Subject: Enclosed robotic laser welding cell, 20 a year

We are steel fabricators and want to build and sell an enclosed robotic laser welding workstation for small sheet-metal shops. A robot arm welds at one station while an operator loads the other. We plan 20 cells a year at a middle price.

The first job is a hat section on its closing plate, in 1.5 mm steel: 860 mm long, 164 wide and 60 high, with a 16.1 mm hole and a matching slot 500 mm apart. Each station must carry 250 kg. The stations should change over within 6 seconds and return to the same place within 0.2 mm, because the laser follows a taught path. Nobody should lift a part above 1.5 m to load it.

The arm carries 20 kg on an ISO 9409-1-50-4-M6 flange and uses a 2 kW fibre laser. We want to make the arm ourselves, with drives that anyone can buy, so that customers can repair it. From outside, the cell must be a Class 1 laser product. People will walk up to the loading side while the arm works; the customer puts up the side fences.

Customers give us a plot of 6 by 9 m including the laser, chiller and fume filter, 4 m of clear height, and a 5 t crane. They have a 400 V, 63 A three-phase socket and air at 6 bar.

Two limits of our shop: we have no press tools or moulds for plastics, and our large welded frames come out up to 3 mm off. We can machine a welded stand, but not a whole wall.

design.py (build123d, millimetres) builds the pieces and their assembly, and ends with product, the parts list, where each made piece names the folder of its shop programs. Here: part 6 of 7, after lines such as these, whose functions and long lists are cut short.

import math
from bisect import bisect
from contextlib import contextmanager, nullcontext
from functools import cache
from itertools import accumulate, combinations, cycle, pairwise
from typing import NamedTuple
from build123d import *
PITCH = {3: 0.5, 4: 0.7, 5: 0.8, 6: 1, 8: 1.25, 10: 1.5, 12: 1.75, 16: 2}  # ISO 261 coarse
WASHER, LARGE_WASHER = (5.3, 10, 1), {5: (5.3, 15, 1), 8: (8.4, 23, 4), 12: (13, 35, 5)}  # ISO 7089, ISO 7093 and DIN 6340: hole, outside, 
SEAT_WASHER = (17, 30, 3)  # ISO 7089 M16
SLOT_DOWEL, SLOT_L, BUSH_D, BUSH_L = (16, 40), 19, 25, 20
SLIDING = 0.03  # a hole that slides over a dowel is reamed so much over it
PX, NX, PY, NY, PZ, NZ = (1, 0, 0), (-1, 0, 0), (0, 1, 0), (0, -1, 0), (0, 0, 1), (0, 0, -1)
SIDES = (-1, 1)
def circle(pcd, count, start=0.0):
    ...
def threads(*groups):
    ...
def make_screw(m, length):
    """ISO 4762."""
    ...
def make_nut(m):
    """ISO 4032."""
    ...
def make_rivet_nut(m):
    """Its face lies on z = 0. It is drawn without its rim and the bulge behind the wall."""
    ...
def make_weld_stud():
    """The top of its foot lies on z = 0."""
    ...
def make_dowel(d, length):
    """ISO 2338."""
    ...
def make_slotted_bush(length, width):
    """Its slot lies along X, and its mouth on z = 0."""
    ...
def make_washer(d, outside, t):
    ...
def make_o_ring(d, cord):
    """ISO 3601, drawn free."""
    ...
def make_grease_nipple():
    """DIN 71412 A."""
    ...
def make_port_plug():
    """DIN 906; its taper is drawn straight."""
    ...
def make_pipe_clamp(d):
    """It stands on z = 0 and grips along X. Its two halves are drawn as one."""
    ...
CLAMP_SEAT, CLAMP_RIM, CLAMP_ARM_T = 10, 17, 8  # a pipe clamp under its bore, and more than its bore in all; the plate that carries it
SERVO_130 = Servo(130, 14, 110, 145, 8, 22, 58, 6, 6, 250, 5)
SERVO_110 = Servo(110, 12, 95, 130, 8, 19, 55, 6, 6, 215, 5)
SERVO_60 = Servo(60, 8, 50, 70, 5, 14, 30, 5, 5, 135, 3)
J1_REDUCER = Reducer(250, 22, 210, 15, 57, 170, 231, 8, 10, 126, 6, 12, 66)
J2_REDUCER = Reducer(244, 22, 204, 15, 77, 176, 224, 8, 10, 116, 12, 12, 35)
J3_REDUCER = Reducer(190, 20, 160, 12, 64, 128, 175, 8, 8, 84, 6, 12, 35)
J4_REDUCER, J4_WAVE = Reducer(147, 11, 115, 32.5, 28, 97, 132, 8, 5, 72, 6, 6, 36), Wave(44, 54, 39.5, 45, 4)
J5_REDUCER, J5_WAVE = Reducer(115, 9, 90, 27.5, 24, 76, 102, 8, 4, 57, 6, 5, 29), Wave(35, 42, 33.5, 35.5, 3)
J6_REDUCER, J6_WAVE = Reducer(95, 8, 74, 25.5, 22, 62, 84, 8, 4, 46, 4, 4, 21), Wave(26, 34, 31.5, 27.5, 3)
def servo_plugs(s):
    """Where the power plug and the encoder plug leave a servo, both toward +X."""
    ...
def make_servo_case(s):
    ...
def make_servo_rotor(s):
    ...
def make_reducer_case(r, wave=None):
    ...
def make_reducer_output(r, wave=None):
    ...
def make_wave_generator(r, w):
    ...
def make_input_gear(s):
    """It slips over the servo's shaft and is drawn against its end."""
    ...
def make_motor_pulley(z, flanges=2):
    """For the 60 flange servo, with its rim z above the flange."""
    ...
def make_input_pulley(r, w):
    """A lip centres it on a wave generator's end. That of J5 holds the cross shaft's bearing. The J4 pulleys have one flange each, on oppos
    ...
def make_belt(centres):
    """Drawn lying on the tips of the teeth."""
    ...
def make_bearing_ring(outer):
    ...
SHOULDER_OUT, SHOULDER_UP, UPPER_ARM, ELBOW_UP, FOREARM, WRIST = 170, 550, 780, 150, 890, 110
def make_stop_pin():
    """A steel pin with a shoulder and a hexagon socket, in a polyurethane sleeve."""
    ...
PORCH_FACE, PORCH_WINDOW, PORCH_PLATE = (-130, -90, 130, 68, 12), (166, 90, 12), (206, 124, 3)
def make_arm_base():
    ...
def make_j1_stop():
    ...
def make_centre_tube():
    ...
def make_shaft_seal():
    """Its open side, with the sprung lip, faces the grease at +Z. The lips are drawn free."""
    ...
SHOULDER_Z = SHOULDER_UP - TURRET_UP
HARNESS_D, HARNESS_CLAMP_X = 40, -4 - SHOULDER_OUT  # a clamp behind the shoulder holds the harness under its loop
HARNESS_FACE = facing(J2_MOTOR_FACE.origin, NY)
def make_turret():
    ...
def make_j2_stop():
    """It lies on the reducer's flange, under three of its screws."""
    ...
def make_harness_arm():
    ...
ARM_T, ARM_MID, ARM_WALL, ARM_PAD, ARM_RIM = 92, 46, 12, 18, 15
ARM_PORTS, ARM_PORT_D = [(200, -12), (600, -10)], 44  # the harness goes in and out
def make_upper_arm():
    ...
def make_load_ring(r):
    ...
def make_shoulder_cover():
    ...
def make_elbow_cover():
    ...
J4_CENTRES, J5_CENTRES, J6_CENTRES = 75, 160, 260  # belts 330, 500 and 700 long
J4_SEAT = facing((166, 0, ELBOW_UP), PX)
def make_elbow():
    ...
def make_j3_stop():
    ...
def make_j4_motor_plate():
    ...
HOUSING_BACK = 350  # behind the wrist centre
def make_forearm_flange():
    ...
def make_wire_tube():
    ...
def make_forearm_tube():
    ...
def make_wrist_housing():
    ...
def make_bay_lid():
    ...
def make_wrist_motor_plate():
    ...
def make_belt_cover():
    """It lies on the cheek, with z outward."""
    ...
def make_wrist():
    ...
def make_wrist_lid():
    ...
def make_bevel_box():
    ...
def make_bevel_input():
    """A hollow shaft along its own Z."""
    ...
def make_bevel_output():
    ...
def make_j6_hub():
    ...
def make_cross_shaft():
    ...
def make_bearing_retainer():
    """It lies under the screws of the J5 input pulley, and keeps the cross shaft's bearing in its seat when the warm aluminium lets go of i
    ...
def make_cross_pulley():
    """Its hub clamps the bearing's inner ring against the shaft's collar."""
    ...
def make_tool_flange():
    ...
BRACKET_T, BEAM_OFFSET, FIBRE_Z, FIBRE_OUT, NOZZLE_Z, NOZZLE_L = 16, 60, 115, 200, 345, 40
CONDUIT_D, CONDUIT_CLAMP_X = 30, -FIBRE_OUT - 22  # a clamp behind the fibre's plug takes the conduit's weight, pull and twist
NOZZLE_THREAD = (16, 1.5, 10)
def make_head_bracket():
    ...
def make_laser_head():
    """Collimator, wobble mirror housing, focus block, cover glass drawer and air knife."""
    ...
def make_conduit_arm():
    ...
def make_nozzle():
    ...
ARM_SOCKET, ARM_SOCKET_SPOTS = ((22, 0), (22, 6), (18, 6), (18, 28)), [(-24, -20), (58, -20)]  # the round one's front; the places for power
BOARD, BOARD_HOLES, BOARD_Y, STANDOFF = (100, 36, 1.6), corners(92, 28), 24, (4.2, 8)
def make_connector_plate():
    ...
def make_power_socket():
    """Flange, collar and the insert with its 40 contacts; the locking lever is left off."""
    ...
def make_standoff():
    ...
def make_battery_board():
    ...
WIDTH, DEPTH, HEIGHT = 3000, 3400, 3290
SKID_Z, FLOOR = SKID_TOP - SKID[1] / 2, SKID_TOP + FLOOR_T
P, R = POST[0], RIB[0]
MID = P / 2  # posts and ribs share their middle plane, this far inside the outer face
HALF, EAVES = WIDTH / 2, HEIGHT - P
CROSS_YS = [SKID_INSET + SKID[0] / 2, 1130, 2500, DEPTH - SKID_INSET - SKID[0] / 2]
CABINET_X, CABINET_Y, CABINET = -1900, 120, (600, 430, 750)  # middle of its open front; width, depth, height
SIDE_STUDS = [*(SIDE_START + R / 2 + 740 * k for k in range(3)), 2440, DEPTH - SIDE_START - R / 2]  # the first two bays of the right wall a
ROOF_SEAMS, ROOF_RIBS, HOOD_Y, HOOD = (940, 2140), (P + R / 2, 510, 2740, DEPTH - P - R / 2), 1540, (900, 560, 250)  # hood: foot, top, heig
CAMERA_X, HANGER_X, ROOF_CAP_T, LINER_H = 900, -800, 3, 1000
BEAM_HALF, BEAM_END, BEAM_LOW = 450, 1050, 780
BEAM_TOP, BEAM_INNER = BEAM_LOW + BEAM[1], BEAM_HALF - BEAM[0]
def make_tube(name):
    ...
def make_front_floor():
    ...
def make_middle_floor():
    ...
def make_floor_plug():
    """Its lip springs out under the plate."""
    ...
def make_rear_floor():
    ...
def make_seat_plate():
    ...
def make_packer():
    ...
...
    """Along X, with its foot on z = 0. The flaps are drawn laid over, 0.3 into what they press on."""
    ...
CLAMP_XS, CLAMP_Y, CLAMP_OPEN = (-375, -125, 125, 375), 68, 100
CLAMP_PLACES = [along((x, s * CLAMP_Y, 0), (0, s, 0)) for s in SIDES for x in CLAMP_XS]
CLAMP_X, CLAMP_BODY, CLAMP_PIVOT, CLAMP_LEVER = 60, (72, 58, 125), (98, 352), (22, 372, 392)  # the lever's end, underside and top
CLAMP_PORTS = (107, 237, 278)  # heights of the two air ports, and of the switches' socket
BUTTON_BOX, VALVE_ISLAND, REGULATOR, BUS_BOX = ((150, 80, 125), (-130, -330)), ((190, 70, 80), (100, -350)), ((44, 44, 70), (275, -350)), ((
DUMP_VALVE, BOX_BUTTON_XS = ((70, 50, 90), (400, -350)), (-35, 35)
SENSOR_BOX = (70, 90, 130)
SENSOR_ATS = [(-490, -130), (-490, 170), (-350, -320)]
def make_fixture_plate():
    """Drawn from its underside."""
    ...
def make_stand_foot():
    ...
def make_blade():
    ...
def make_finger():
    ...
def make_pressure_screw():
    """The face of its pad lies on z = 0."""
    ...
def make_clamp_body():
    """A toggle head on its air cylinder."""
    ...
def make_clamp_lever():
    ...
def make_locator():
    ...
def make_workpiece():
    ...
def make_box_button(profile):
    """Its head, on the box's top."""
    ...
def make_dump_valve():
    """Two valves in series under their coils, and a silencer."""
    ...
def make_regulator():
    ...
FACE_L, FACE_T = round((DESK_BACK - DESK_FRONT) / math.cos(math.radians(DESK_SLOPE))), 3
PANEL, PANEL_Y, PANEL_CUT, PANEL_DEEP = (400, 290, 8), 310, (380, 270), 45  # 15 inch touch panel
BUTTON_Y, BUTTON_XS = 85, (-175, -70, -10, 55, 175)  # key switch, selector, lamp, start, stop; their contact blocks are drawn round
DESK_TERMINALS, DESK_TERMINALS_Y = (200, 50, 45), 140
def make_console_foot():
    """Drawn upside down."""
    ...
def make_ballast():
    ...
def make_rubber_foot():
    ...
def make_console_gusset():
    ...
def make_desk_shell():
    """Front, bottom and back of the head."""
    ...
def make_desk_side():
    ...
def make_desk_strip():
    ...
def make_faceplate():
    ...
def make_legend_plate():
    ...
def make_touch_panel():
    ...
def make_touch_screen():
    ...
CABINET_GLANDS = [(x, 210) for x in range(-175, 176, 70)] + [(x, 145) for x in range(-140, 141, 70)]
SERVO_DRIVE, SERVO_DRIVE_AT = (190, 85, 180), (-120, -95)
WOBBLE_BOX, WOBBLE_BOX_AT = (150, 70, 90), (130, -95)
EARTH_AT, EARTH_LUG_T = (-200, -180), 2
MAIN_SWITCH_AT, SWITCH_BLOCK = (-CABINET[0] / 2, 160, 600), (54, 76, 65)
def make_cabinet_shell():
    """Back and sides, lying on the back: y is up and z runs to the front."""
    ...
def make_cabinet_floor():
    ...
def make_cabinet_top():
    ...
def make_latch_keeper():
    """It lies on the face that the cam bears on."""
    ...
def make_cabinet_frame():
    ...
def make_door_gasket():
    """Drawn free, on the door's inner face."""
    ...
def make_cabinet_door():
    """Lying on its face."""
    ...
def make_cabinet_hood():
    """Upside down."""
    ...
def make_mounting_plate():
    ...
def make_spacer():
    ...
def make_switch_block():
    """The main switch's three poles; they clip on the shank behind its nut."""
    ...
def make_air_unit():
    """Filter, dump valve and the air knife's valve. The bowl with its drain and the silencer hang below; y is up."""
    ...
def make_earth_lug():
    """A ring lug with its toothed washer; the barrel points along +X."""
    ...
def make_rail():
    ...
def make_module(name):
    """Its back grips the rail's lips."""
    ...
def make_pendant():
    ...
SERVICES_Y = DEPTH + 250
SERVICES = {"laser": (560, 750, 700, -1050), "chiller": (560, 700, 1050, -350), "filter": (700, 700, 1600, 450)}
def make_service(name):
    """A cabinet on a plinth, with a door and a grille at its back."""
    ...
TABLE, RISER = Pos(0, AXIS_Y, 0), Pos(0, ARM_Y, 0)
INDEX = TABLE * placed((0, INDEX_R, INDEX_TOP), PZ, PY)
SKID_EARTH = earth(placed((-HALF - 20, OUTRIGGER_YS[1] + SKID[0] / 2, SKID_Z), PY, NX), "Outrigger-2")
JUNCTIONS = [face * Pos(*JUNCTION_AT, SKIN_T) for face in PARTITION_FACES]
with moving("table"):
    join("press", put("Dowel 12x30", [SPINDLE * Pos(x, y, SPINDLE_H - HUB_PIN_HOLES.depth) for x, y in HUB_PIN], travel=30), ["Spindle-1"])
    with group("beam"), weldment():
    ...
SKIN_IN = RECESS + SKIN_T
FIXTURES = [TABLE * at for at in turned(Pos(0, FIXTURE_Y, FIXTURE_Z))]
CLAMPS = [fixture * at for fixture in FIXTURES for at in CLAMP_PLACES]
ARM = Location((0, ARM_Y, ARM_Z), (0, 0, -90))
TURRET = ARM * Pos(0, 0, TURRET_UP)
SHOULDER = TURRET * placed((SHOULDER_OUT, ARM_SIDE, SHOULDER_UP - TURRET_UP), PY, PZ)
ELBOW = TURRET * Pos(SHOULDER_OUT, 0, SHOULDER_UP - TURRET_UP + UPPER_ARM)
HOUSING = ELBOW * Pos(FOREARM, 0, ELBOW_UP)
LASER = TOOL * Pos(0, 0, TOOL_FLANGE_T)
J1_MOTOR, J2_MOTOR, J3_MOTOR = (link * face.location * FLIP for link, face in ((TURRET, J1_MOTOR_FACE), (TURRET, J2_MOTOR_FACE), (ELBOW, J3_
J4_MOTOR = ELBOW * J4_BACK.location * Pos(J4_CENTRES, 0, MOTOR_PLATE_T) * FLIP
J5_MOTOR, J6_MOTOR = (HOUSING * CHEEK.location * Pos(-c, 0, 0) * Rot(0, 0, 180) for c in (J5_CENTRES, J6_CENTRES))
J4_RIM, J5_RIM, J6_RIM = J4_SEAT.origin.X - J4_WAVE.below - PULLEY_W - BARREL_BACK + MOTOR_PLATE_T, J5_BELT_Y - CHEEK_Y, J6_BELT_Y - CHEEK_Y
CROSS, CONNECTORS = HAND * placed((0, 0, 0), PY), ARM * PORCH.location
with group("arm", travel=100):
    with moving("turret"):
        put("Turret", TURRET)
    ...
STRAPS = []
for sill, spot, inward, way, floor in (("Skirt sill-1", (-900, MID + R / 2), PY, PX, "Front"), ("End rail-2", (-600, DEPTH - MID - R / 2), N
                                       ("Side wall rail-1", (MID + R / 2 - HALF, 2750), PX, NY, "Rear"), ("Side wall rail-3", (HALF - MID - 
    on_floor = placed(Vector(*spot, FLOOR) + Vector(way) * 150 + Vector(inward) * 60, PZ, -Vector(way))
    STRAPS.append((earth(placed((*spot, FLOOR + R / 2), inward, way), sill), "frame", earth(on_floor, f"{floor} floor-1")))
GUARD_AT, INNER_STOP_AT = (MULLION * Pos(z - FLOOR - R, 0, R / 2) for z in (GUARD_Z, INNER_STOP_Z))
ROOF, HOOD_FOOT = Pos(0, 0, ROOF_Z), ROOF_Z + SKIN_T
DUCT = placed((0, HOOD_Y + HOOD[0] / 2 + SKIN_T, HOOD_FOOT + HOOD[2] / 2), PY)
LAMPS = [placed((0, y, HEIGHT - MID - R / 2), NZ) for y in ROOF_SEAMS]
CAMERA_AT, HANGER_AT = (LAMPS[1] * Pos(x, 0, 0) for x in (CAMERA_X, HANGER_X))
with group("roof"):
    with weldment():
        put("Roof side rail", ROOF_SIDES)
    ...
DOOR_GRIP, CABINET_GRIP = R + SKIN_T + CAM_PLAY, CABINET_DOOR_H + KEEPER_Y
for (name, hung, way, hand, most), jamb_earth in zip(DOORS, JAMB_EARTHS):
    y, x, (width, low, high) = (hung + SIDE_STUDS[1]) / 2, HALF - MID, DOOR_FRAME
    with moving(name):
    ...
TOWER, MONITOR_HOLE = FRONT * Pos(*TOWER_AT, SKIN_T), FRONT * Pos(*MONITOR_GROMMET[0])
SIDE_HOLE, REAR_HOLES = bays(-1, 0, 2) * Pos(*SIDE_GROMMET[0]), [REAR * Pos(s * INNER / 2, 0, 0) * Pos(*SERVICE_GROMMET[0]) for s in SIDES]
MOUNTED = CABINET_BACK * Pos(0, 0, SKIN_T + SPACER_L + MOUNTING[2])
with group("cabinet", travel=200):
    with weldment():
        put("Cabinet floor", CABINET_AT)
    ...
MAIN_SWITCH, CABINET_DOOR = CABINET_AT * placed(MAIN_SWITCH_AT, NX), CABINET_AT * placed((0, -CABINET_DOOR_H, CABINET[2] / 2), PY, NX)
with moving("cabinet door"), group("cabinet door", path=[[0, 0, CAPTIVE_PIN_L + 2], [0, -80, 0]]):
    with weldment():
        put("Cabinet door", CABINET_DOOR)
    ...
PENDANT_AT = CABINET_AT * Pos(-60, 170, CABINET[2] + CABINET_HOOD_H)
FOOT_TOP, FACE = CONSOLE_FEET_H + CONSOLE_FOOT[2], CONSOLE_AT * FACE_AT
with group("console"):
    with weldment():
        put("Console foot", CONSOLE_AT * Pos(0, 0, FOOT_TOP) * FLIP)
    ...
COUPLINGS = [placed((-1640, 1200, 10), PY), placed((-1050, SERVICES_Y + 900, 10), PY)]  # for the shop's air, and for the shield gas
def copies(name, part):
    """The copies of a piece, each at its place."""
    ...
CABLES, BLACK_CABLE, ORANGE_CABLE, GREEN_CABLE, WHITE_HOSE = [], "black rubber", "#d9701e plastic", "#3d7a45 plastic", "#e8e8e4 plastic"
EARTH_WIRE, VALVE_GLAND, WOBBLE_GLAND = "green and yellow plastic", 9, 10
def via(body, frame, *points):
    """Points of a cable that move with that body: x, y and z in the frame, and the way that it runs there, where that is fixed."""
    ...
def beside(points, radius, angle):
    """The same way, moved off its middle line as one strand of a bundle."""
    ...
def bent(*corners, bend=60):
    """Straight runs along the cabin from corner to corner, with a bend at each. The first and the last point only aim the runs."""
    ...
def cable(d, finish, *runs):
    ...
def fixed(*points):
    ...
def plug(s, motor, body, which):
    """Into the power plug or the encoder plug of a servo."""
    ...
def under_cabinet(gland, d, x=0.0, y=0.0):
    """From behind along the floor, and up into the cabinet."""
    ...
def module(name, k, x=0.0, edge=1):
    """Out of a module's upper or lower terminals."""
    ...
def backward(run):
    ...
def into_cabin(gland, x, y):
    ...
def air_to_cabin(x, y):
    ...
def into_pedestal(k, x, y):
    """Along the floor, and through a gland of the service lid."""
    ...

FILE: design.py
for d, finish, start, x in ((5, BLACK_CABLE, into_cabin(4, 7, 3), -4), (6, WHITE_HOSE, air_to_cabin(-6, 0), 3)):
    cable(d, finish, start, fixed((-1100, 800 + x, FLOOR + 8, PX), (-200, CROSS_YS[1] + x, FLOOR + 8, PX), (-70, CROSS_YS[1] + x, FLOOR + 200, PZ)),
          via("frame", INDEX, (4 * x + 30, INDEX_BODY[0] / 2 + 60, -INDEX_BODY[1] - 40), (4 * x, INDEX_BODY[0] / 2, 20 - INDEX_BODY[1], NY)))
for gland, finish, start, x in ((2, BLACK_CABLE, into_cabin(4, -4, 3), -6), (3, WHITE_HOSE, air_to_cabin(4, 0), 6)):  # they twist by half a turn in the spindle
    (gx, gy), _ = DECK_GROMMET
    cable(10, finish, start, into_pedestal(gland, 0, 0), via("frame", TABLE, (2 * x, 0, WHEEL_Z - 30, PZ)), via("table", TABLE, (2 * x, -10, BEAM_LOW + 10, PZ)),
          via("table", DECK_LIDS[0], (gx + x, gy - 6, -15, PZ), (gx + x, gy - 6, 15, PZ)), via("table", JUNCTIONS[0], (-60 + 4 * x, -JUNCTION_BOX[1] / 2, JUNCTION_BOX[2] / 2, PY)))
    ends = [via("table", box, (-110 + 2 * x, -JUNCTION_BOX[1] / 2, JUNCTION_BOX[2] / 2, NY)) + via("table", lid, (gx + x, gy + 6, 15, NZ), (gx + x, gy + 6, -15, NZ)) for box, lid in zip(JUNCTIONS, DECK_LIDS)]
    cable(10, finish, ends[0], via("table", TABLE, (0, 0, BEAM_TOP - 65 + x)), backward(ends[1]))
WALL_X, CABLE_Y, MONITOR_RUN, CAMERA_RUN = HALF - MID - R / 2 - 12, 100, 3000, ROOF_SEAMS[1] + 150  # beside the studs, clear of the turning partition


def up_the_wall(k, top, *corners, start=None):
    """One of the cables that climb the left wall side by side."""
    foot = 700 + 12 * k
    return (start or into_cabin(5, *circle(18, 9, 10)[k])) + bent((-WALL_X, 460, 330), (-1330, 460, 330), (-1330, foot, 330), (-WALL_X, foot, 560), (-WALL_X, foot, top), *corners, bend=45)


def to_monitor(x):
    return via("frame", MONITOR_HOLE, (x, 0, 10, PZ)) + via("frame", MONITOR_AT, (x, -150, 0, PZ))


cable(6, BLACK_CABLE, up_the_wall(0, TOWER_AT[1], (TOWER_AT[0], 2 * CABLE_Y, TOWER_AT[1]), (TOWER_AT[0], 0, TOWER_AT[1])), via("frame", TOWER, (0, 0, 0, PZ)))
cable(8, BLACK_CABLE, up_the_wall(1, MONITOR_RUN, (-WALL_X, CABLE_Y, MONITOR_RUN), (-5, CABLE_Y, MONITOR_RUN), (-5, CABLE_Y, MONITOR_GROMMET[0][1]), (-5, 0, MONITOR_GROMMET[0][1])), to_monitor(-5))
cable(6, BLACK_CABLE, up_the_wall(2, EAVES - 40, (WALL_X, SIDE_STUDS[1], EAVES - 40), (WALL_X, SIDE_STUDS[1], 0)), via("frame", GUARD_AT, (GUARD_LOCK[0] / 2, 0, GUARD_LOCK[2] / 2, NX)))
cable(6, BLACK_CABLE, via("frame", GUARD_AT, (-GUARD_LOCK[0] / 2, 0, GUARD_LOCK[2] / 2, NX)), via("frame", INNER_STOP_AT, (INNER_STOP[0] / 2, 0, GUARD_LOCK[2] / 2, NX)))
for a, body, b in STRAPS:
    ends = via("frame", a, (24, 0, 5, PX)), via(body, b, (24, 0, 5, NX))
    cable(8, EARTH_WIRE, ends[0], via("frame", a, (90, 0, 35 if body == "frame" else 110)), ends[1])
cable(6, BLACK_CABLE, up_the_wall(3, EAVES - 15, (-WALL_X, ROOF_SEAMS[0], EAVES - 15), (0, ROOF_SEAMS[0], EAVES - 15)), via("frame", LAMPS[0], (-LAMP[0] / 2, 0, LAMP[2] / 2, PX)))
cable(5, BLACK_CABLE, up_the_wall(4, EAVES - 30, (-WALL_X, CAMERA_RUN, EAVES - 30), (CAMERA_X, CAMERA_RUN, EAVES - 30), (CAMERA_X, 0, EAVES - 30)), via("frame", CAMERA_AT, (0, -CAMERA[1] / 2, 40, PY)))
cable(6, BLACK_CABLE, via("frame", LAMPS[0], (-500, -LAMP[1] / 2, LAMP[2] / 2, NY)), via("frame", LAMPS[1], (-500, LAMP[1] / 2, LAMP[2] / 2, NY)))
cable(6, BLACK_CABLE, via("frame", CAMERA_AT, (0, CAMERA[1] / 2, CAMERA[2] / 2, PY)),
      bent((CAMERA_X, DEPTH, EAVES - 20), (CAMERA_X, CABLE_Y, EAVES - 20), (5, CABLE_Y, EAVES - 20), (5, CABLE_Y, MONITOR_GROMMET[0][1]), (5, 0, MONITOR_GROMMET[0][1]), bend=45), to_monitor(5))

# In the cabinet and the console
SWITCH_BACK = via("frame", MAIN_SWITCH, (0, 0, -20 - SWITCH_BLOCK[2], NZ))
DRIVE_FRONT, WOBBLE_FRONT = (via("frame", MOUNTED, (*at, size[2], PZ)) for size, at in ((SERVO_DRIVE, SERVO_DRIVE_AT), (WOBBLE_BOX, WOBBLE_BOX_AT)))
WIRES = [(12, module("terminals", 0, -190), SWITCH_BACK), (12, SWITCH_BACK, module("service breaker", 0)), (12, module("service breaker", 0, 15), module("drive breaker", 0)),
         (12, module("drive breaker", 0, 15), module("control breaker", 0)), (10, module("service breaker", 0, 0, -1), module("terminals", 0, -70)),
         (8, module("drive breaker", 0, 0, -1), module("contactor", 0, 0, -1)), (8, module("contactor", 0), module("contactor", 1)), (8, module("contactor", 1, 0, -1), DRIVE_FRONT),
         (8, DRIVE_FRONT, module("terminals", 0, -35)), (6, module("control breaker", 0, 0, -1), module("supply", 0, 0, -1)),
         (6, module("control breaker", 0, 15, -1), module("monitor breaker", 0)), (6, module("monitor breaker", 0, 0, -1), module("terminals", 0, 170)),
         (4, module("supply", 0), module("safety controller", 0)), (4, module("supply", 0, 15, -1), module("plc", 0)), (4, module("supply", 0, -15, -1), module("terminals", 0, 140)),
         *[(4, module("safety controller", 0, 10), module("contactor", k, 12)) for k in range(2)], (4, module("safety controller", 0, -12, -1), DRIVE_FRONT), (4, module("safety controller", 0, 12, -1), module("plc", 0, 100)),
         (4, module("supply", 0, 25, -1), WOBBLE_FRONT), (8, WOBBLE_FRONT, module("terminals", 0, 120)),
         (4, module("safety controller", 0, 0, -1), module("terminals", 0, 60)), (4, module("plc", 0, 80), module("relay bank", 0)), (4, module("plc", 0, 80, -1), module("terminals", 0, 10)),
         (4, module("plc", 0, -60, -1), DRIVE_FRONT), (4, module("relay bank", 0, 0, -1), module("terminals", 0, 100))]
for d, a, b in WIRES:
    cable(d, BLACK_CABLE, a, [("frame", (a[0][1] + b[0][1]) / 2 - Vector(0, 195, 0), None)], backward(b))

for k, lug in enumerate((MOUNTED * Pos(*EARTH_AT), SHELL_EARTH)):
    cable(8, EARTH_WIRE, module("terminals", 0, 15 * k - 110), via("frame", lug, (90, -15, 55), (24, 0, 5, NX)))
# The door's earth lead runs along the plate and the wall to the hinge side, and hangs there in a loop that lets the door open fully
cable(8, EARTH_WIRE, module("terminals", 0, -80), via("frame", MOUNTED, (-65, -185, 75), (20, -155, 20, PX), (200, -155, 20, PX), (270, -155, 90, PZ), (270, -155, 210, PZ), (265, -250, 290), (195, -310, 315, NX)),
      via("cabinet door", DOOR_EARTH, (105, -30, 60, NZ), (24, 0, 5, NX)))
cable(8, EARTH_WIRE, via("frame", SKID_EARTH, (24, 0, 5, PX)), fixed((-HALF - 200, 570, 90), (CABINET_X - 100, 620, 5)), under_cabinet(6, 8))
for x in BUTTON_XS:
    cable(4, BLACK_CABLE, via("frame", FACE, (x, BUTTON_Y, FACE_T - BUTTON_BEHIND, NZ), (x * 0.9, BUTTON_Y + 70, -80, PY)), via("frame", DESK_STRIP, (x / 2, -DESK_TERMINALS[1] / 2, 20, PY)))
cable(8, BLACK_CABLE, via("frame", FACE, (60, PANEL_Y + 40, FACE_T - PANEL_DEEP, NZ)), via("frame", DESK_STRIP, (60, 0, DESK_TERMINALS[2], NZ)))

# On the fixtures
for fixture, junction, clamps in zip(FIXTURES, JUNCTIONS, (CLAMPS[:len(CLAMP_PLACES)], CLAMPS[len(CLAMP_PLACES):])):
    (bw, bh, _), (bx, by) = BUS_BOX
    (vw, vh, _), (vx, vy) = VALVE_ISLAND
    (rw, _, _), (rx, ry) = REGULATOR
    (dw, dh, _), (dx, dy) = DUMP_VALVE
    cable(10, BLACK_CABLE, via("table", junction, (60, -80, JUNCTION_BOX[2], PZ)), via("table", fixture, (bx - 40, 330, 40), (bx, by + bh / 2, 70, NY)))
    cable(16, WHITE_HOSE, via("table", junction, (105, -100, JUNCTION_BOX[2], PZ)), via("table", fixture, (540, 350, 25), (575, 60, 25, NY), (560, -250, 15), (dx + dw / 2, dy, 40, NX)))
    cable(10, WHITE_HOSE, via("table", fixture, (dx - dw / 2, dy, 40, NX), (rx + rw / 2, ry, 40, NX)))
    cable(6, BLACK_CABLE, via("table", fixture, (bx + 10, by - bh / 2, 60, NY), (480, -220, 25), (dx, dy + dh / 2, 40, NY)))
    cable(10, WHITE_HOSE, via("table", fixture, (rx - rw / 2, ry, 40, NX), (vx + vw / 2, vy, 40, NX)))
    cable(6, BLACK_CABLE, via("table", fixture, (bx + 20, by - bh / 2, 40, NY), (490, -230, 10), (260, -280, 8, NX), (vx + 85, vy + vh / 2, 15, NY)))
    cable(6, BLACK_CABLE, via("table", fixture, (bx + 30, by - bh / 2, 40, NY), (500, -245, 10), (260, -270, 4, NX), (-40, -260, 4, NX), (BUTTON_BOX[1][0], BUTTON_BOX[1][1] + BUTTON_BOX[0][1] / 2, 30, NY)))
    for k, (x, y) in enumerate(SENSOR_ATS):
        cable(5, BLACK_CABLE, via("table", fixture, (x, y + SENSOR_BOX[1] / 2, 40, PY), *[(-445 - 8 * k, over_y, 150) for over_y in (-150, 170) if over_y > y + 100], (-380, 300 + 8 * k, 8, PX),
                                  (400, 300 + 8 * k, 8, PX), (bx - 30 + 10 * k, by + bh / 2, 30, NY)))
    for k, clamp in enumerate(clamps):
        for line, z in enumerate(CLAMP_PORTS):
            x, high = vx - 75 + 18 * k, 25 + 20 * line
            across = [(-36 + 18 * (k - 4) + 6 * line, y, 30, PY) for y in (-170, 170)] if k >= len(CLAMP_XS) else [(-60, -250, 20 + 9 * line, NX), (-290, -250, z - 60, NX)] * (k == 0)
            cable(6, WHITE_HOSE if k % 2 and line == 1 else BLACK_CABLE, via("table", fixture, (x, vy + vh / 2, high, PY), *across), via("table", clamp, (CLAMP_X + CLAMP_BODY[0] + 55, 0, z - 45), (CLAMP_X + CLAMP_BODY[0], 0, z, NX)))

# The arm's harness: a power cable with the brake's cores, and an encoder cable, for each motor
THROUGH_J1 = via("frame", ARM, (0, 0, 190, PZ)) + via("turret", TURRET, (0, 0, 100, PZ))
HARNESS_CLAMP = (SHOULDER_OUT + HARNESS_CLAMP_X, HARNESS_FACE.origin.Y + HARNESS_D / 2 + CLAMP_SEAT)
HARNESS_LOOP = [(-70, 50, 480), (-60, 70, 640), (60, 70, 690), (140, 70, 580)]  # the slack that J2 takes up as it leans forward
UP_THE_ARM = (via("turret", TURRET, *[(*HARNESS_CLAMP, SHOULDER_Z + s * 20, PZ) for s in SIDES], *HARNESS_LOOP)
              + via("upper arm", SHOULDER, (ARM_PORTS[0][0] + 5, ARM_PORTS[0][1], -45), (*ARM_PORTS[0], 10, PZ), (250, -14, ARM_MID, PX), (550, -10, ARM_MID, PX), (*ARM_PORTS[1], 10, NZ), (*ARM_PORTS[1], -35, NZ))
              + via("elbow", ELBOW, (-170, -20, -90)))
THROUGH_J4 = via("elbow", ELBOW, (-150, 0, 100), (20, 0, ELBOW_UP, PX), (J4_SEAT.origin.X, 0, ELBOW_UP, PX)) + via("forearm", HOUSING, (-HOUSING_BACK - 60, 0, 0, PX))
for k in range(12):
    axis, which = divmod(k, 2)
    d, finish = ((9 if axis < 3 else 6), ORANGE_CABLE) if which == 0 else (5, GREEN_CABLE)
    strand = beside(THROUGH_J1 + UP_THE_ARM + THROUGH_J4, *((9, 90 * k) if axis > 3 else (15, 45 + 90 * k) if axis > 1 else (21, 90 * k)))
    s, motor, body = ((SERVO_130, J1_MOTOR, "turret"), (SERVO_130, J2_MOTOR, "turret"), (SERVO_110, J3_MOTOR, "elbow"), (SERVO_60, J4_MOTOR, "elbow"), (SERVO_60, J5_MOTOR, "forearm"), (SERVO_60, J6_MOTOR, "forearm"))[axis]
    x, y, z = servo_plugs(s)[which]
    last = {0: via(body, TURRET, (-15, -50, 200)) + via(body, motor, (x + 45, 45, z)), 1: via(body, TURRET, (25, -55, 140)) + via(body, motor, (x + 45, -45, z)), 2: [], 3: via(body, ELBOW, (-130, -20, 230)) + via(body, motor, (x + 40, 0, z - 30)),
            4: via(body, motor, (x + 100, 35, z, NX), (x + 28, 35, z, NX)), 5: []}[axis]
    shared = len(THROUGH_J1) + len(UP_THE_ARM) * (axis > 1) + len(THROUGH_J4) * (axis > 3)
    socket = via("frame", CONNECTORS * Pos(*ARM_SOCKET_SPOTS[which]), (*circle(18, 6)[axis], PORCH_PLATE[2] - (27, 30)[which], NZ))
    cable(d, finish, socket, strand[:shared], last, plug(s, motor, body, which))
cable(3, BLACK_CABLE, via("frame", BATTERY_BOARD, (40, 0, BOARD[2], PZ)), via("frame", CONNECTORS * Pos(*ARM_SOCKET_SPOTS[1]), (0, 20, -60), (0, 0, PORCH_PLATE[2] - 30, PZ)))

# Fibre, water and gas in one conduit from the laser to the head, with the mirrors' cable and the air knife's hose tied along it; cooling water; fume duct
LASER_X, CHILLER_X, FILTER_X = (size[3] for size in SERVICES.values())
# All three hang in a loop under the balancer, behind the partition's sweep. From the hanger to the head they are 3000 long, and the work's furthest corner needs 2320; no bend is under 200
SLUNG, SERVICE_LOOP = (-650, 1550, 2850), (-1100, 1550, 2200, NZ)  # where the balancer's rope holds the conduit, and the loop's belly, which the head draws in
DRESS = via("frame", HANGER_AT, (0, -40, HANGER_DROP, PY), (0, 40, HANGER_DROP, PY)) + fixed(SLUNG, SERVICE_LOOP) + via("tool", LASER, (CONDUIT_CLAMP_X - 440, 400, FIBRE_Z + 60, NY))
cable(CONDUIT_D, "#ecc93a plastic", via("frame", REAR_HOLES[1], (0, 0, SERVICES_Y - DEPTH + SKIN_IN, NZ), (0, 0, -60, NZ)), fixed((-1080, 2980, 770, PZ), (-950, 2900, 2600)),
      DRESS, via("tool", LASER, (CONDUIT_CLAMP_X - 40, 0, FIBRE_Z, PX), (-FIBRE_OUT, 0, FIBRE_Z, PX)))
cable(3, "bare steel", via("frame", BALANCER_AT, (0, 0, 40 + BALANCER_D)), fixed(SLUNG))
for k, finish, start, end in ((5, GREEN_CABLE, into_cabin(WOBBLE_GLAND, 0, 0), [(CONDUIT_CLAMP_X - 40, 50, FIBRE_Z, PX), (-40, 110, FIBRE_Z), (10, 72, FIBRE_Z, NY)]),
                              (6, WHITE_HOSE, air_to_cabin(5, -11), [(CONDUIT_CLAMP_X - 40, 0, FIBRE_Z + 55, PX), (-70, 0, 245), (BEAM_OFFSET - 44, 0, 260, PX)])):
    strand = beside(DRESS, CONDUIT_D + 6, 30 * k - 40)
    x, y, z = strand[0][1] + Vector(0, 200, 0)
    cable(8, finish, up_the_wall(k, z, (-WALL_X, y, z), (x, y, z), (x, 0, z), start=start), strand, via("tool", LASER, *end))
cable(10, WHITE_HOSE, via("frame", COUPLINGS[1], (0, 0, 0, NZ)), fixed((LASER_X, SERVICES_Y + SERVICES["laser"][1], 100, NY)))
for z in (300, 400):
    cable(19, "#2a56a0 plastic", fixed((CHILLER_X - SERVICES["chiller"][0] / 2, SERVICES_Y + 200, z, NX), (LASER_X + SERVICES["laser"][0] / 2, SERVICES_Y + 200, z, NX)))
cable(DUCT_D - 10, "#77787c plastic", via("frame", DUCT, (0, 0, 10, PZ)), fixed((FILTER_X - 100, DEPTH + 50, HOOD_FOOT + HOOD[2] / 2, PY), (FILTER_X, SERVICES_Y + 400, 2800, NZ), (FILTER_X, SERVICES_Y + 400, SERVICES["filter"][2], NZ)))
for k, d in enumerate((20, 14)):  # the services' supply, and the laser's control and enable, along the floor outside the left wall
    x, y, z, side = -HALF - 60 - 30 * k, SERVICES_Y + 100 + 80 * k, d / 2 + 1, LASER_X - SERVICES["laser"][0] / 2
    cable(d, BLACK_CABLE, fixed((side, y, 200, NX)), bent((side, y, 200), (x, y, 200), (x, y - 400, z), (x, 800 + 40 * k, z), (CABINET_X + CABINET_GLANDS[7 + k][0], 800 + 40 * k, z),
                                                           (CABINET_X + CABINET_GLANDS[7 + k][0], 0, z), bend=80), under_cabinet(7 + k, d))
for (w, _, _, x), (next_w, _, _, next_x) in pairwise(SERVICES.values()):
    cable(16, BLACK_CABLE, fixed((x + w / 2, SERVICES_Y + 100, 200, PX), (next_x - next_w / 2, SERVICES_Y + 100, 200, PX)))
cable(8, BLACK_CABLE, via("frame", PENDANT_AT, (0, 100, 20, PY)), bent((CABINET_X - 60, 0, 1060), (CABINET_X - 60, 640, 1060), (CABINET_X + 35, 700, 5), (CABINET_X + 35, 0, 5)), under_cabinet(3, 8))


# ======================================================================================================================
# Materials, finishes and the names under which the units are sold
# ======================================================================================================================
S235, DC01, C45, CRMO = "mild steel S235", "steel DC01", "steel C45", "alloy steel 42CrMo4"
IRON, A356, AL6061, AL5052 = "cast iron", "aluminium A356", "aluminium 6061-T6", "aluminium 5052-H32"
WHITE, BLUE, YELLOW, BLACK, DARK = "#e2e3e5 paint", "#25476a paint", "#ecc93a paint", "#17181a paint", "#34363a paint"
STEEL, BLACKENED, ZINC, GREY, RUBBER = "bare steel", "blackened steel", "zinc steel", "#c2c3c5 plastic", "black rubber"
SERVO_130_NAME, SERVO_110_NAME, SERVO_60_NAME = (f"AC servo motor {size}, with a brake of at least that torque, absolute encoder and oil seal" for size in ("130, 2.6 kW, 10 N m", "110, 1.2 kW, 4 N m", "60, 400 W, 1.27 N m"))
J1_REDUCER_NAME = "cycloidal reducer, hollow, 120 to 1, 980 N m, with a grease way through its output"
J2_REDUCER_NAME = "cycloidal reducer, 121 to 1, 1080 N m, with grease ways through its output"
J3_REDUCER_NAME = "cycloidal reducer, 121 to 1, 412 N m, with grease ways through its output"
J4_REDUCER_NAME = "hollow strain wave reducer with spigot output, size 32, 80 to 1, 118 N m"
J5_REDUCER_NAME = "hollow strain wave reducer with spigot output, size 25, 80 to 1, 63 N m"
J6_REDUCER_NAME = "hollow strain wave reducer with spigot output, size 20, 50 to 1, 25 N m"
TABLE_GEARBOX, BEVEL_NAME = "right-angle planetary gearbox, 40 to 1, 400 N m", "bevel gearbox 48, 1 to 1, 4 N m"
SLEWING_RING, FLAG_HINGE = "bolted crossed roller bearing 160 x 295 x 35, static 173 kN, with two grease ports M8 x 1", "weld-on flag hinge 16 x 100"
TOGGLE_CLAMP, LATCH = "pneumatic clamp cylinder with toggle head, bore 50, 6 bar, with two switches", "quarter turn latch with T handle and friction spring"
INDEX_UNIT, MAIN_SWITCH_NAME = "pneumatic cylinder with hardened index pin, bore 50, 6 bar, with valve and two safety switches", "main switch, 3 poles, 400 V 63 A, for a padlock"
KEYED_LATCH, CAPTIVE_HINGE = "quarter turn latch with key-locked T handle and friction spring", "weld-on flag hinge 16 x 100 with a through pin, tapped M5"
ABSORBER_NAME = "hydraulic shock absorber M45 x 1.5 with return spring and steel stop, stroke 25, 390 J"
GUARD_LOCK_NAME = "guard locking switch for two doors, with solenoid bolts and escape release, 24 V"
JUNCTION_NAME = "junction box with terminals and two capped sockets, IP65"
STATION_BOX = "load station box with a push button and an emergency stop with two break contacts, 24 V"
SIGNAL_TOWER, TOUCH_PANEL_NAME = "signal tower, three colours, 24 V 6 W", "15 inch touch panel, 24 V 25 W"


def made(folder, material, finish, **more):
    return {"folder": folder, "material": material, "finish": finish, **more}


def bought(name, finish, grams, *taps, **more):
    return {"bought": name, "finish": finish, "grams": grams, **({"threads": threads(*taps)} if taps else {}), **more}


def male(d, z0, z1, pitch=None):
    return {"male": True, "d": d, "pitch": pitch or PITCH[d], "from": [0, 0, z0], "to": [0, 0, z1]}


BUTTON_THREAD = male(BUTTON, 0, -14, 1)
NOZZLE_SEAT = {"male": False, "d": NOZZLE_THREAD[0], "pitch": NOZZLE_THREAD[1], "from": [BEAM_OFFSET, 0, NOZZLE_Z], "to": [BEAM_OFFSET, 0, NOZZLE_Z - 12]}

# Two stitches on the inner station: seconds, and J1 to J6
WELDING = [(0.6, -22.7, -2.7, 15.8, 17.2, -21.9, -7.2), (0.25, -20.8, 0.1, 20.9, 18, -30, -7.9), (0.7, -15.5, -2.2, 23.2, 17.1, -31.5, -2.5), (0.25, -17.4, -5.3, 18.2, 16.3, -23.2, -1.8),
           (0.4, 6, -8.3, 20.9, 10.6, -28.3, 23), (0.25, 7.3, -4.4, 25.3, 11.2, -36.7, 22.5), (0.7, 12.9, -3.1, 24.1, 9.3, -37.7, 29), (0.25, 11.9, -7.1, 19.9, 8.8, -29.4, 29.4), (0.6, 0, -25, 0, 0, 0, 0)]
UNLOADING = {f"clamp {len(CLAMP_PLACES) + k + 1}": CLAMP_OPEN for k in range(len(CLAMP_PLACES))}  # meanwhile the station that has come out opens its clamps

if __name__ == "__main__":
    assembly = Compound(children=[
        *copies("Spine", make_tube("spine")),  # Spine
        *copies("Inner cross member", make_tube("inner cross member")),  # Inner cross member
        *copies("Outer cross member", make_tube("outer cross member")),  # Outer cross member
        *copies("Side rail", make_tube("side rail")),  # Side rail
        *copies("Outrigger", make_tube("outrigger")),  # Outrigger
        *copies("Cabinet bearer", make_tube("cabinet bearer")),  # Cabinet bearer
        *copies("Nose plate", make_nose_plate()),  # Nose plate
        *copies("Skid cap", make_skid_cap()),  # Skid cap
        *copies("Foot pad", make_foot_pad()),  # Foot pad
        *copies("Seat plate", make_seat_plate()),  # Seat plate
        *copies("Levelling foot", make_levelling_foot()),  # Levelling foot
        *copies("Nut M16", make_nut(16)),  # Nut M16
        *copies("Front floor", make_front_floor()),  # Front floor
        *copies("Rivet nut M8", make_rivet_nut(8)),  # Rivet nut M8
        *copies("Middle floor", make_middle_floor()),  # Middle floor
        *copies("Rear floor", make_rear_floor()),  # Rear floor
        *copies("Index post", make_tube("index post")),  # Index post
        *copies("Index ledge", make_index_ledge()),  # Index ledge
        *copies("Floor plug", make_floor_plug()),  # Floor plug
        *copies("Weld stud", make_weld_stud()),  # Weld stud
        *copies("Earth lug", make_earth_lug()),  # Earth lug
        *copies("Nut M5", make_nut(5)),  # Nut M5
        *copies("Foot plate", make_foot_plate()),  # Foot plate
        *copies("Slotted bush", make_slotted_bush(BUSH_L, SLOT_DOWEL[0] + SLIDING)),  # Slotted bush
        *copies("Dowel 16x40", make_dowel(*SLOT_DOWEL)),  # Dowel 16x40
        *copies("Washer M16", make_washer(*SEAT_WASHER)),  # Washer M16
        *copies("Stand side wall", make_side_wall()),  # Stand side wall
        *copies("Pedestal front", make_pedestal_front()),  # Pedestal front
        *copies("Stop bracket", make_stop_bracket()),  # Stop bracket
        *copies("Pedestal back", make_pedestal_back()),  # Pedestal back
        *copies("Switch ledge", make_switch_ledge()),  # Switch ledge
        *copies("Gusset", make_gusset()),  # Gusset
        *copies("Pedestal top", make_pedestal_top()),  # Pedestal top
        *copies("Station switch", make_station_switch()),  # Station switch
        *copies("Panel nut M18", make_panel_nut(18)),  # Panel nut M18
        *copies("Bearing seat", make_bearing_seat()),  # Bearing seat
        *copies("Slewing ring outer", make_slew_outer_ring()),  # Slewing ring outer
        *copies("Slewing ring inner", make_slew_inner_ring()),  # Slewing ring inner
        *copies("Bearing guard", make_bearing_guard()),  # Bearing guard
        *copies("Guard seal", make_guard_seal()),  # Guard seal
        *copies("Gearbox case", make_gearbox_case()),  # Gearbox case
        *copies("Gearbox output", make_gearbox_output()),  # Gearbox output
        *copies("Gearbox input", make_gearbox_input()),  # Gearbox input
        *copies("Spindle", make_spindle()),  # Spindle
        *copies("Wheel", make_wheel()),  # Wheel
        *copies("Stop dog", make_stop_dog()),  # Stop dog
        *copies("Index body", make_index_body()),  # Index body
        *copies("Index pin", make_index_pin()),  # Index pin
        *copies("Pinion", make_pinion()),  # Pinion
        *copies("Pinion washer", make_pinion_washer()),  # Pinion washer
        *copies("Absorber body", make_absorber_body()),  # Absorber body
        *copies("Absorber plunger", make_absorber_plunger()),  # Absorber plunger
        *copies("Panel nut M45", make_panel_nut(45)),  # Panel nut M45
        *copies("Grease nipple", make_grease_nipple()),  # Grease nipple
        *copies("Servo 130 case", make_servo_case(SERVO_130)),  # Servo 130 case
        *copies("Servo 130 rotor", make_servo_rotor(SERVO_130)),  # Servo 130 rotor
        *copies("Service lid", make_service_lid()),  # Service lid
        *copies("Gland M12", make_gland(12, 5)),  # Gland M12
        *copies("Panel nut M12", make_panel_nut(12)),  # Panel nut M12
        *copies("Gland M25", make_gland(25, 16)),  # Gland M25
        *copies("Panel nut M25", make_panel_nut(25)),  # Panel nut M25
        *copies("Rating plate", make_rating_plate()),  # Rating plate
        *copies("Dowel 12x30", make_dowel(12, 30)),  # Dowel 12x30
        *copies("Hub plate", make_hub_plate()),  # Hub plate
        *copies("Beam cross member", make_tube("beam cross member")),  # Beam cross member
        *copies("Beam rail", make_tube("beam rail")),  # Beam rail
        *copies("Beam end", make_tube("beam end")),  # Beam end
        *copies("Deck", make_deck()),  # Deck
        *copies("Lap plate", make_lap_plate()),  # Lap plate
        *copies("Index block", make_index_block()),  # Index block
        *copies("Index bush", make_slotted_bush(INDEX_BLOCK[2], INDEX_D)),  # Index bush
        *copies("Fixture pad", make_fixture_pad()),  # Fixture pad
        *copies("Rivet nut M10", make_rivet_nut(10)),  # Rivet nut M10
        *copies("Rivet nut M4", make_rivet_nut(4)),  # Rivet nut M4
        *copies("Deck lid", make_deck_lid()),  # Deck lid
        *copies("Deck grommet", make_grommet(DECK_GROMMET[1], 30)),  # Deck grommet
        *copies("Partition saddle", make_tube("partition saddle")),  # Partition saddle
        *copies("Partition foot", make_partition_foot()),  # Partition foot
        *copies("Partition stile", make_tube("partition stile")),  # Partition stile
        *copies("Partition sill", make_tube("partition sill")),  # Partition sill
        *copies("Partition top rail", make_tube("partition top rail")),  # Partition top rail
        *copies("Partition inner skin", make_partition_inner_skin()),  # Partition inner skin
        *copies("Partition middle skin", make_partition_middle_skin()),  # Partition middle skin
        *copies("Partition left skin", make_partition_left_skin()),  # Partition left skin
        *copies("Partition right skin", make_partition_right_skin()),  # Partition right skin
        *copies("Top lip", make_lip("top")),  # Top lip
        *copies("Side lip", make_lip("side")),  # Side lip
        *copies("Bottom lip", make_lip("bottom")),  # Bottom lip
        *copies("Side seal", make_seal("side")),  # Side seal
        *copies("Top seal", make_seal("top")),  # Top seal
        *copies("Bottom seal", make_seal("bottom")),  # Bottom seal
        *copies("Saddle seal", make_saddle_seal()),  # Saddle seal
        *copies("Lintel", make_tube("lintel")),  # Lintel
        *copies("Post", make_tube("post")),  # Post
        *copies("Header stud", make_tube("header stud")),  # Header stud
        *copies("End rail", make_tube("end rail")),  # End rail
        *copies("Skirt sill", make_tube("skirt sill")),  # Skirt sill
        *copies("Skirt stud", make_tube("skirt stud")),  # Skirt stud
        *copies("Skirt rail", make_tube("skirt rail")),  # Skirt rail
        *copies("Header middle skin", make_header_middle_skin()),  # Header middle skin
        *copies("Header left skin", make_header_left_skin()),  # Header left skin
        *copies("Header right skin", make_header_right_skin()),  # Header right skin
        *copies("Skirt skin", make_skirt_skin()),  # Skirt skin
        *copies("Monitor plate", make_monitor_plate()),  # Monitor plate
        *copies("Liner", make_liner()),  # Liner
        *copies("Skirt liner", make_skirt_liner()),  # Skirt liner
        *copies("Large washer M8", make_washer(*LARGE_WASHER[8])),  # Large washer M8
        *copies("Apron", make_apron()),  # Apron
        *copies("Junction box", make_lugged_box(*JUNCTION_BOX, 4)),  # Junction box
        *copies("Junction socket", make_junction_socket()),  # Junction socket
        *copies("Station tag", make_lugged_box(*TAG_BOX, 4)),  # Station tag
        *copies("Dowel 20x40", make_dowel(20, 40)),  # Dowel 20x40
        *copies("Fixture plate", make_fixture_plate()),  # Fixture plate
        *copies("Locator", make_locator()),  # Locator
        *copies("Large washer M12", make_washer(*LARGE_WASHER[12])),  # Large washer M12
        *copies("Dowel 8x24", make_dowel(8, 24)),  # Dowel 8x24
        *copies("Stand foot", make_stand_foot()),  # Stand foot
        *copies("Blade", make_blade()),  # Blade
        *copies("Workpiece", make_workpiece()),  # Workpiece
        *copies("Clamp body", make_clamp_body()),  # Clamp body
        *copies("Clamp lever", make_clamp_lever()),  # Clamp lever
        *copies("Finger", make_finger()),  # Finger
        *copies("Pressure screw", make_pressure_screw()),  # Pressure screw
        *copies("Nut M8", make_nut(8)),  # Nut M8
        *copies("Button box", make_lugged_box(*BUTTON_BOX[0], 5)),  # Button box
        *copies("Loaded button", make_box_button(BUTTON_PROFILE)),  # Loaded button
        *copies("Station stop", make_box_button(STOP_PROFILE)),  # Station stop
        *copies("Valve island", make_lugged_box(*VALVE_ISLAND[0], 5)),  # Valve island
        *copies("Regulator", make_regulator()),  # Regulator
        *copies("Dump valve", make_dump_valve()),  # Dump valve
        *copies("Bus box", make_lugged_box(*BUS_BOX[0], 5)),  # Bus box
        *copies("Sensor box", make_lugged_box(*SENSOR_BOX, 5)),  # Sensor box
        *copies("Riser wall", make_riser_wall()),  # Riser wall
        *copies("Riser top", make_riser_top()),  # Riser top
        *copies("Turret", make_turret()),  # Turret
        *copies("Shaft seal", make_shaft_seal()),  # Shaft seal
        *copies("J1 reducer case", make_reducer_case(J1_REDUCER)),  # J1 reducer case
        *copies("J1 reducer output", make_reducer_output(J1_REDUCER)),  # J1 reducer output
        *copies("O-ring 205x3", make_o_ring(205, 3)),  # O-ring 205x3
        *copies("O-ring 65x2", make_o_ring(65, 2)),  # O-ring 65x2
        *copies("Dowel 8x20", make_dowel(8, 20)),  # Dowel 8x20
        *copies("Stop pin", make_stop_pin()),  # Stop pin
        *copies("Centre tube", make_centre_tube()),  # Centre tube
        *copies("Arm base", make_arm_base()),  # Arm base
        *copies("O-ring 10x2", make_o_ring(10, 2)),  # O-ring 10x2
        *copies("J1 stop", make_j1_stop()),  # J1 stop
        *copies("Connector plate", make_connector_plate()),  # Connector plate
        *copies("Standoff", make_standoff()),  # Standoff
        *copies("Arm socket", make_fitting(32, 30, *ARM_SOCKET)),  # Arm socket
        *copies("Power socket", make_power_socket()),  # Power socket
        *copies("Panel nut M32", make_panel_nut(32)),  # Panel nut M32
        *copies("Battery board", make_battery_board()),  # Battery board
        *copies("J1 input gear", make_input_gear(SERVO_130)),  # J1 input gear
        *copies("O-ring 114x2", make_o_ring(114, 2)),  # O-ring 114x2
        *copies("J2 reducer case", make_reducer_case(J2_REDUCER)),  # J2 reducer case
        *copies("J2 reducer output", make_reducer_output(J2_REDUCER)),  # J2 reducer output
        *copies("O-ring 199x3", make_o_ring(199, 3)),  # O-ring 199x3
        *copies("J2 stop", make_j2_stop()),  # J2 stop
        *copies("Harness arm", make_harness_arm()),  # Harness arm
        *copies("Harness clamp", make_pipe_clamp(HARNESS_D)),  # Harness clamp
        *copies("Port plug", make_port_plug()),  # Port plug
        *copies("J2 input gear", make_input_gear(SERVO_130)),  # J2 input gear
        *copies("Upper arm", make_upper_arm()),  # Upper arm
        *copies("O-ring 90x2", make_o_ring(90, 2)),  # O-ring 90x2
        *copies("O-ring 60x2", make_o_ring(60, 2)),  # O-ring 60x2
        *copies("J2 load ring", make_load_ring(J2_REDUCER)),  # J2 load ring
        *copies("J3 load ring", make_load_ring(J3_REDUCER)),  # J3 load ring
        *copies("Elbow", make_elbow()),  # Elbow
        *copies("J3 reducer case", make_reducer_case(J3_REDUCER)),  # J3 reducer case
        *copies("J3 reducer output", make_reducer_output(J3_REDUCER)),  # J3 reducer output
        *copies("O-ring 155x3", make_o_ring(155, 3)),  # O-ring 155x3
        *copies("O-ring 99x2", make_o_ring(99, 2)),  # O-ring 99x2
        *copies("J3 stop", make_j3_stop()),  # J3 stop
        *copies("Servo 110 case", make_servo_case(SERVO_110)),  # Servo 110 case
        *copies("Servo 110 rotor", make_servo_rotor(SERVO_110)),  # Servo 110 rotor
        *copies("J3 input gear", make_input_gear(SERVO_110)),  # J3 input gear
        *copies("Shoulder cover", make_shoulder_cover()),  # Shoulder cover
        *copies("Elbow cover", make_elbow_cover()),  # Elbow cover
        *copies("J4 reducer case", make_reducer_case(J4_REDUCER, J4_WAVE)),  # J4 reducer case
        *copies("J4 reducer output", make_reducer_output(J4_REDUCER, J4_WAVE)),  # J4 reducer output
        *copies("J4 wave generator", make_wave_generator(J4_REDUCER, J4_WAVE)),  # J4 wave generator
        *copies("Dowel 4x12", make_dowel(4, 12)),  # Dowel 4x12
        *copies("J4 input pulley", make_input_pulley(J4_REDUCER, J4_WAVE)),  # J4 input pulley
        *copies("J4 motor plate", make_j4_motor_plate()),  # J4 motor plate

        *copies("Servo 60 case", make_servo_case(SERVO_60)),  # Servo 60 case
        *copies("Servo 60 rotor", make_servo_rotor(SERVO_60)),  # Servo 60 rotor
        *copies("Washer M5", make_washer(*WASHER)),  # Washer M5
        *copies("J4 motor pulley", make_motor_pulley(J4_RIM, flanges=1)),  # J4 motor pulley
        *copies("J4 belt", make_belt(J4_CENTRES)),  # J4 belt
        *copies("Forearm flange", make_forearm_flange()),  # Forearm flange
        *copies("Wire tube", make_wire_tube()),  # Wire tube
        *copies("Forearm tube", make_forearm_tube()),  # Forearm tube
        *copies("Wrist housing", make_wrist_housing()),  # Wrist housing
        *copies("J5 reducer case", make_reducer_case(J5_REDUCER, J5_WAVE)),  # J5 reducer case
        *copies("J5 reducer output", make_reducer_output(J5_REDUCER, J5_WAVE)),  # J5 reducer output
        *copies("J5 wave generator", make_wave_generator(J5_REDUCER, J5_WAVE)),  # J5 wave generator
        *copies("Wrist", make_wrist()),  # Wrist
        *copies("Bevel box", make_bevel_box()),  # Bevel box
        *copies("Bevel input", make_bevel_input()),  # Bevel input
        *copies("Bevel output", make_bevel_output()),  # Bevel output
        *copies("Wrist lid", make_wrist_lid()),  # Wrist lid
        *copies("J6 reducer case", make_reducer_case(J6_REDUCER, J6_WAVE)),  # J6 reducer case
        *copies("J6 reducer output", make_reducer_output(J6_REDUCER, J6_WAVE)),  # J6 reducer output
        *copies("J6 wave generator", make_wave_generator(J6_REDUCER, J6_WAVE)),  # J6 wave generator
        *copies("J6 hub", make_j6_hub()),  # J6 hub
        *copies("Cross shaft", make_cross_shaft()),  # Cross shaft
        *copies("J5 input pulley", make_input_pulley(J5_REDUCER, J5_WAVE)),  # J5 input pulley
        *copies("Bearing outer ring", make_bearing_ring(True)),  # Bearing outer ring
        *copies("Bearing inner ring", make_bearing_ring(False)),  # Bearing inner ring
        *copies("Bearing retainer", make_bearing_retainer()),  # Bearing retainer
        *copies("Wrist motor plate", make_wrist_motor_plate()),  # Wrist motor plate
        *copies("J5 motor pulley", make_motor_pulley(J5_RIM)),  # J5 motor pulley
        *copies("J6 motor pulley", make_motor_pulley(J6_RIM)),  # J6 motor pulley
        *copies("J5 belt", make_belt(J5_CENTRES)),  # J5 belt
        *copies("Cross pulley", make_cross_pulley()),  # Cross pulley
        *copies("J6 belt", make_belt(J6_CENTRES)),  # J6 belt
        *copies("Belt cover", make_belt_cover()),  # Belt cover
        *copies("Bay lid", make_bay_lid()),  # Bay lid
        *copies("Tool flange", make_tool_flange()),  # Tool flange
        *copies("Dowel 6x16", make_dowel(6, 16)),  # Dowel 6x16
        *copies("Head bracket", make_head_bracket()),  # Head bracket
        *copies("Laser head", make_laser_head()),  # Laser head
        *copies("Conduit arm", make_conduit_arm()),  # Conduit arm
        *copies("Conduit clamp", make_pipe_clamp(CONDUIT_D)),  # Conduit clamp
        *copies("Nozzle", make_nozzle()),  # Nozzle
        *copies("Stud", make_tube("stud")),  # Stud
        *copies("Rear nogging", make_tube("rear nogging")),  # Rear nogging
        *copies("Rear lower skin", make_rear_lower_skin()),  # Rear lower skin
        *copies("Rear upper skin", make_rear_upper_skin()),  # Rear upper skin
        *copies("Inlet cowl", make_inlet_cowl()),  # Inlet cowl
        *copies("Wall liner", make_wall_liner()),  # Wall liner
        *copies("Side wall rail", make_tube("side wall rail")),  # Side wall rail
        *copies("End stud", make_tube("end stud")),  # End stud
        *copies("Short nogging", make_tube("short nogging")),  # Short nogging
        *copies("Long nogging", make_tube("long nogging")),  # Long nogging
        *copies("Middle bay skin", make_middle_bay_skin()),  # Middle bay skin
        *copies("Rear bay skin", make_rear_bay_skin()),  # Rear bay skin
        *copies("Upper front skin", make_upper_front_skin()),  # Upper front skin
        *copies("Upper rear skin", make_upper_rear_skin()),  # Upper rear skin
        *copies("Front bay skin", make_front_bay_skin()),  # Front bay skin
        *copies("Front liner", make_front_liner()),  # Front liner
        *copies("Packer", make_packer()),  # Packer
        *copies("Door mullion", make_tube("door mullion")),  # Door mullion
        *copies("Jamb strip", make_jamb_strip()),  # Jamb strip
        *copies("Left hinge pin", make_hinge_pin(1)),  # Left hinge pin
        *copies("Right hinge pin", make_hinge_pin(-1)),  # Right hinge pin
        *copies("Roof side rail", make_tube("roof side rail")),  # Roof side rail
        *copies("Roof end rail", make_tube("roof end rail")),  # Roof end rail
        *copies("Roof cap", make_roof_cap()),  # Roof cap
        *copies("Roof rib", make_tube("roof rib")),  # Roof rib
        *copies("Lamp rib", make_tube("lamp rib")),  # Lamp rib
        *copies("Camera rib", make_tube("camera rib")),  # Camera rib
        *copies("Hood rib", make_tube("hood rib")),  # Hood rib
        *copies("Front roof skin", make_front_roof_skin()),  # Front roof skin
        *copies("Middle roof skin", make_middle_roof_skin()),  # Middle roof skin
        *copies("Rear roof skin", make_rear_roof_skin()),  # Rear roof skin
        *copies("Hood", make_hood()),  # Hood
        *copies("Hood front", make_hood_front()),  # Hood front
        *copies("Hood back", make_hood_back()),  # Hood back
        *copies("Duct collar", make_duct_collar()),  # Duct collar
        *copies("Cabin lamp", make_lugged_box(*LAMP, 4)),  # Cabin lamp
        *copies("Camera", make_lugged_box(*CAMERA, 4)),  # Camera
        *copies("Conduit hanger", make_conduit_hanger()),  # Conduit hanger
        *copies("Balancer", make_balancer()),  # Balancer
        *copies("Guard switch", make_guard_lock()),  # Guard switch
        *copies("Lock bolt", make_lock_bolt()),  # Lock bolt
        *copies("Inner stop", make_inner_stop()),  # Inner stop
        *copies("Door skin", make_door_skin()),  # Door skin
        *copies("Hinge stile", make_tube("hinge stile")),  # Hinge stile
        *copies("Latch stile", make_tube("latch stile")),  # Latch stile
        *copies("Door rail", make_tube("door rail")),  # Door rail
        *copies("Door liner", make_door_liner()),  # Door liner
        *copies("Left hinge socket", make_hinge_socket(1)),  # Left hinge socket
        *copies("Door tag", make_door_tag()),  # Door tag
        *copies("Latch body", make_latch_body()),  # Latch body
        *copies("Door latch handle", make_latch_handle(DOOR_GRIP)),  # Door latch handle
        *copies("Panel nut M22", make_panel_nut(22)),  # Panel nut M22
        *copies("Door cam", make_latch_cam(DOOR_CAM)),  # Door cam
        *copies("Window gasket", make_window_gasket()),  # Window gasket
        *copies("Window pane", make_window_pane()),  # Window pane
        *copies("Right hinge socket", make_hinge_socket(-1)),  # Right hinge socket
        *copies("Monitor bracket", make_monitor_bracket()),  # Monitor bracket
        *copies("Rivet nut M6", make_rivet_nut(6)),  # Rivet nut M6
        *copies("Monitor", make_monitor()),  # Monitor
        *copies("Name plate", make_name_plate()),  # Name plate
        *copies("Tower base", make_tower_base()),  # Tower base
        *copies("Green lens", make_tower_lens()),  # Green lens
        *copies("Amber lens", make_tower_lens()),  # Amber lens
        *copies("Red lens", make_tower_lens()),  # Red lens
        *copies("Monitor grommet", make_grommet(MONITOR_GROMMET[1], 19)),  # Monitor grommet
        *copies("Middle grommet", make_grommet(MIDDLE_GROMMET[1], 4)),  # Middle grommet
        *copies("Blind grommet", make_grommet(BLIND_GROMMET[1], 4)),  # Blind grommet
        *copies("Service grommet", make_grommet(SIDE_GROMMET[1], 66)),  # Service grommet
        *copies("Conduit grommet", make_grommet(SERVICE_GROMMET[1], CONDUIT_D + 0.5)),  # Conduit grommet
        *copies("Cabinet floor", make_cabinet_floor()),  # Cabinet floor
        *copies("Cabinet shell", make_cabinet_shell()),  # Cabinet shell
        *copies("Latch keeper", make_latch_keeper()),  # Latch keeper
        *copies("Cabinet frame", make_cabinet_frame()),  # Cabinet frame
        *copies("Cabinet top", make_cabinet_top()),  # Cabinet top
        *copies("Cabinet hood", make_cabinet_hood()),  # Cabinet hood
        *copies("Cabinet hinge pin", make_hinge_pin(-1, captive=True)),  # Cabinet hinge pin
        *copies("Gland M32", make_gland(32, 24)),  # Gland M32
        *copies("Spacer", make_spacer()),  # Spacer
        *copies("Mounting plate", make_mounting_plate()),  # Mounting plate
        *copies("Rail", make_rail()),  # Rail
        *copies("Service breaker", make_module("service breaker")),  # Service breaker
        *copies("Drive breaker", make_module("drive breaker")),  # Drive breaker
        *copies("Control breaker", make_module("control breaker")),  # Control breaker
        *copies("Contactor", make_module("contactor")),  # Contactor
        *copies("Supply", make_module("supply")),  # Supply
        *copies("Safety controller", make_module("safety controller")),  # Safety controller
        *copies("Plc", make_module("plc")),  # Plc
        *copies("Monitor breaker", make_module("monitor breaker")),  # Monitor breaker
        *copies("Relay bank", make_module("relay bank")),  # Relay bank
        *copies("Terminals", make_module("terminals")),  # Terminals
        *copies("Servo drive", make_lugged_box(*SERVO_DRIVE, 5)),  # Servo drive
        *copies("Wobble controller", make_lugged_box(*WOBBLE_BOX, 5)),  # Wobble controller
        *copies("Air unit", make_air_unit()),  # Air unit
        *copies("Main switch", make_main_switch()),  # Main switch
        *copies("Switch block", make_switch_block()),  # Switch block
        *copies("Cabinet door", make_cabinet_door()),  # Cabinet door
        *copies("Cabinet gasket", make_door_gasket()),  # Cabinet gasket
        *copies("Cabinet hinge socket", make_hinge_socket(-1, captive=True)),  # Cabinet hinge socket
        *copies("Large washer M5", make_washer(*LARGE_WASHER[5])),  # Large washer M5
        *copies("Cabinet latch body", make_latch_body()),  # Cabinet latch body
        *copies("Cabinet latch handle", make_latch_handle(CABINET_GRIP, keyed=True)),  # Cabinet latch handle
        *copies("Cabinet cam", make_latch_cam(CABINET_CAM)),  # Cabinet cam
        *copies("Pendant", make_pendant()),  # Pendant
        *copies("Console foot", make_console_foot()),  # Console foot
        *copies("Ballast", make_ballast()),  # Ballast
        *copies("Console column", make_tube("console column")),  # Console column
        *copies("Console gusset", make_console_gusset()),  # Console gusset
        *copies("Desk shell", make_desk_shell()),  # Desk shell
        *copies("Desk side", make_desk_side()),  # Desk side
        *copies("Desk strip", make_desk_strip()),  # Desk strip
        *copies("Desk terminals", make_lugged_box(*DESK_TERMINALS, 5)),  # Desk terminals
        *copies("Rubber foot", make_rubber_foot()),  # Rubber foot
        *copies("Faceplate", make_faceplate()),  # Faceplate
        *copies("Touch panel", make_touch_panel()),  # Touch panel
        *copies("Touch screen", make_touch_screen()),  # Touch screen
        *copies("Key switch", make_selector(3)),  # Key switch
        *copies("Selector", make_selector(8)),  # Selector
        *copies("Ready lamp", make_fitting(BUTTON, BUTTON_BEHIND, *PILOT_PROFILE)),  # Ready lamp
        *copies("Start button", make_fitting(BUTTON, BUTTON_BEHIND, *BUTTON_PROFILE)),  # Start button
        *copies("Stop button", make_fitting(BUTTON, BUTTON_BEHIND, *STOP_PROFILE)),  # Stop button
        *copies("Legend plate", make_legend_plate()),  # Legend plate
        *copies("Short light curtain", make_curtain(CURTAIN_SHORT)),  # Short light curtain
        *copies("Long light curtain", make_curtain(CURTAIN_LONG)),  # Long light curtain
        *copies("Mains plug", make_mains_plug()),  # Mains plug
        *copies("Coupling", make_coupling()),  # Coupling
        *copies("Laser", make_service("laser")),  # Laser
        *copies("Chiller", make_service("chiller")),  # Chiller
        *copies("Filter", make_service("filter")),  # Filter
        *copies("Screw M3x6", make_screw(3, 6)),  # Screw M3x6
        *copies("Screw M3x16", make_screw(3, 16)),  # Screw M3x16
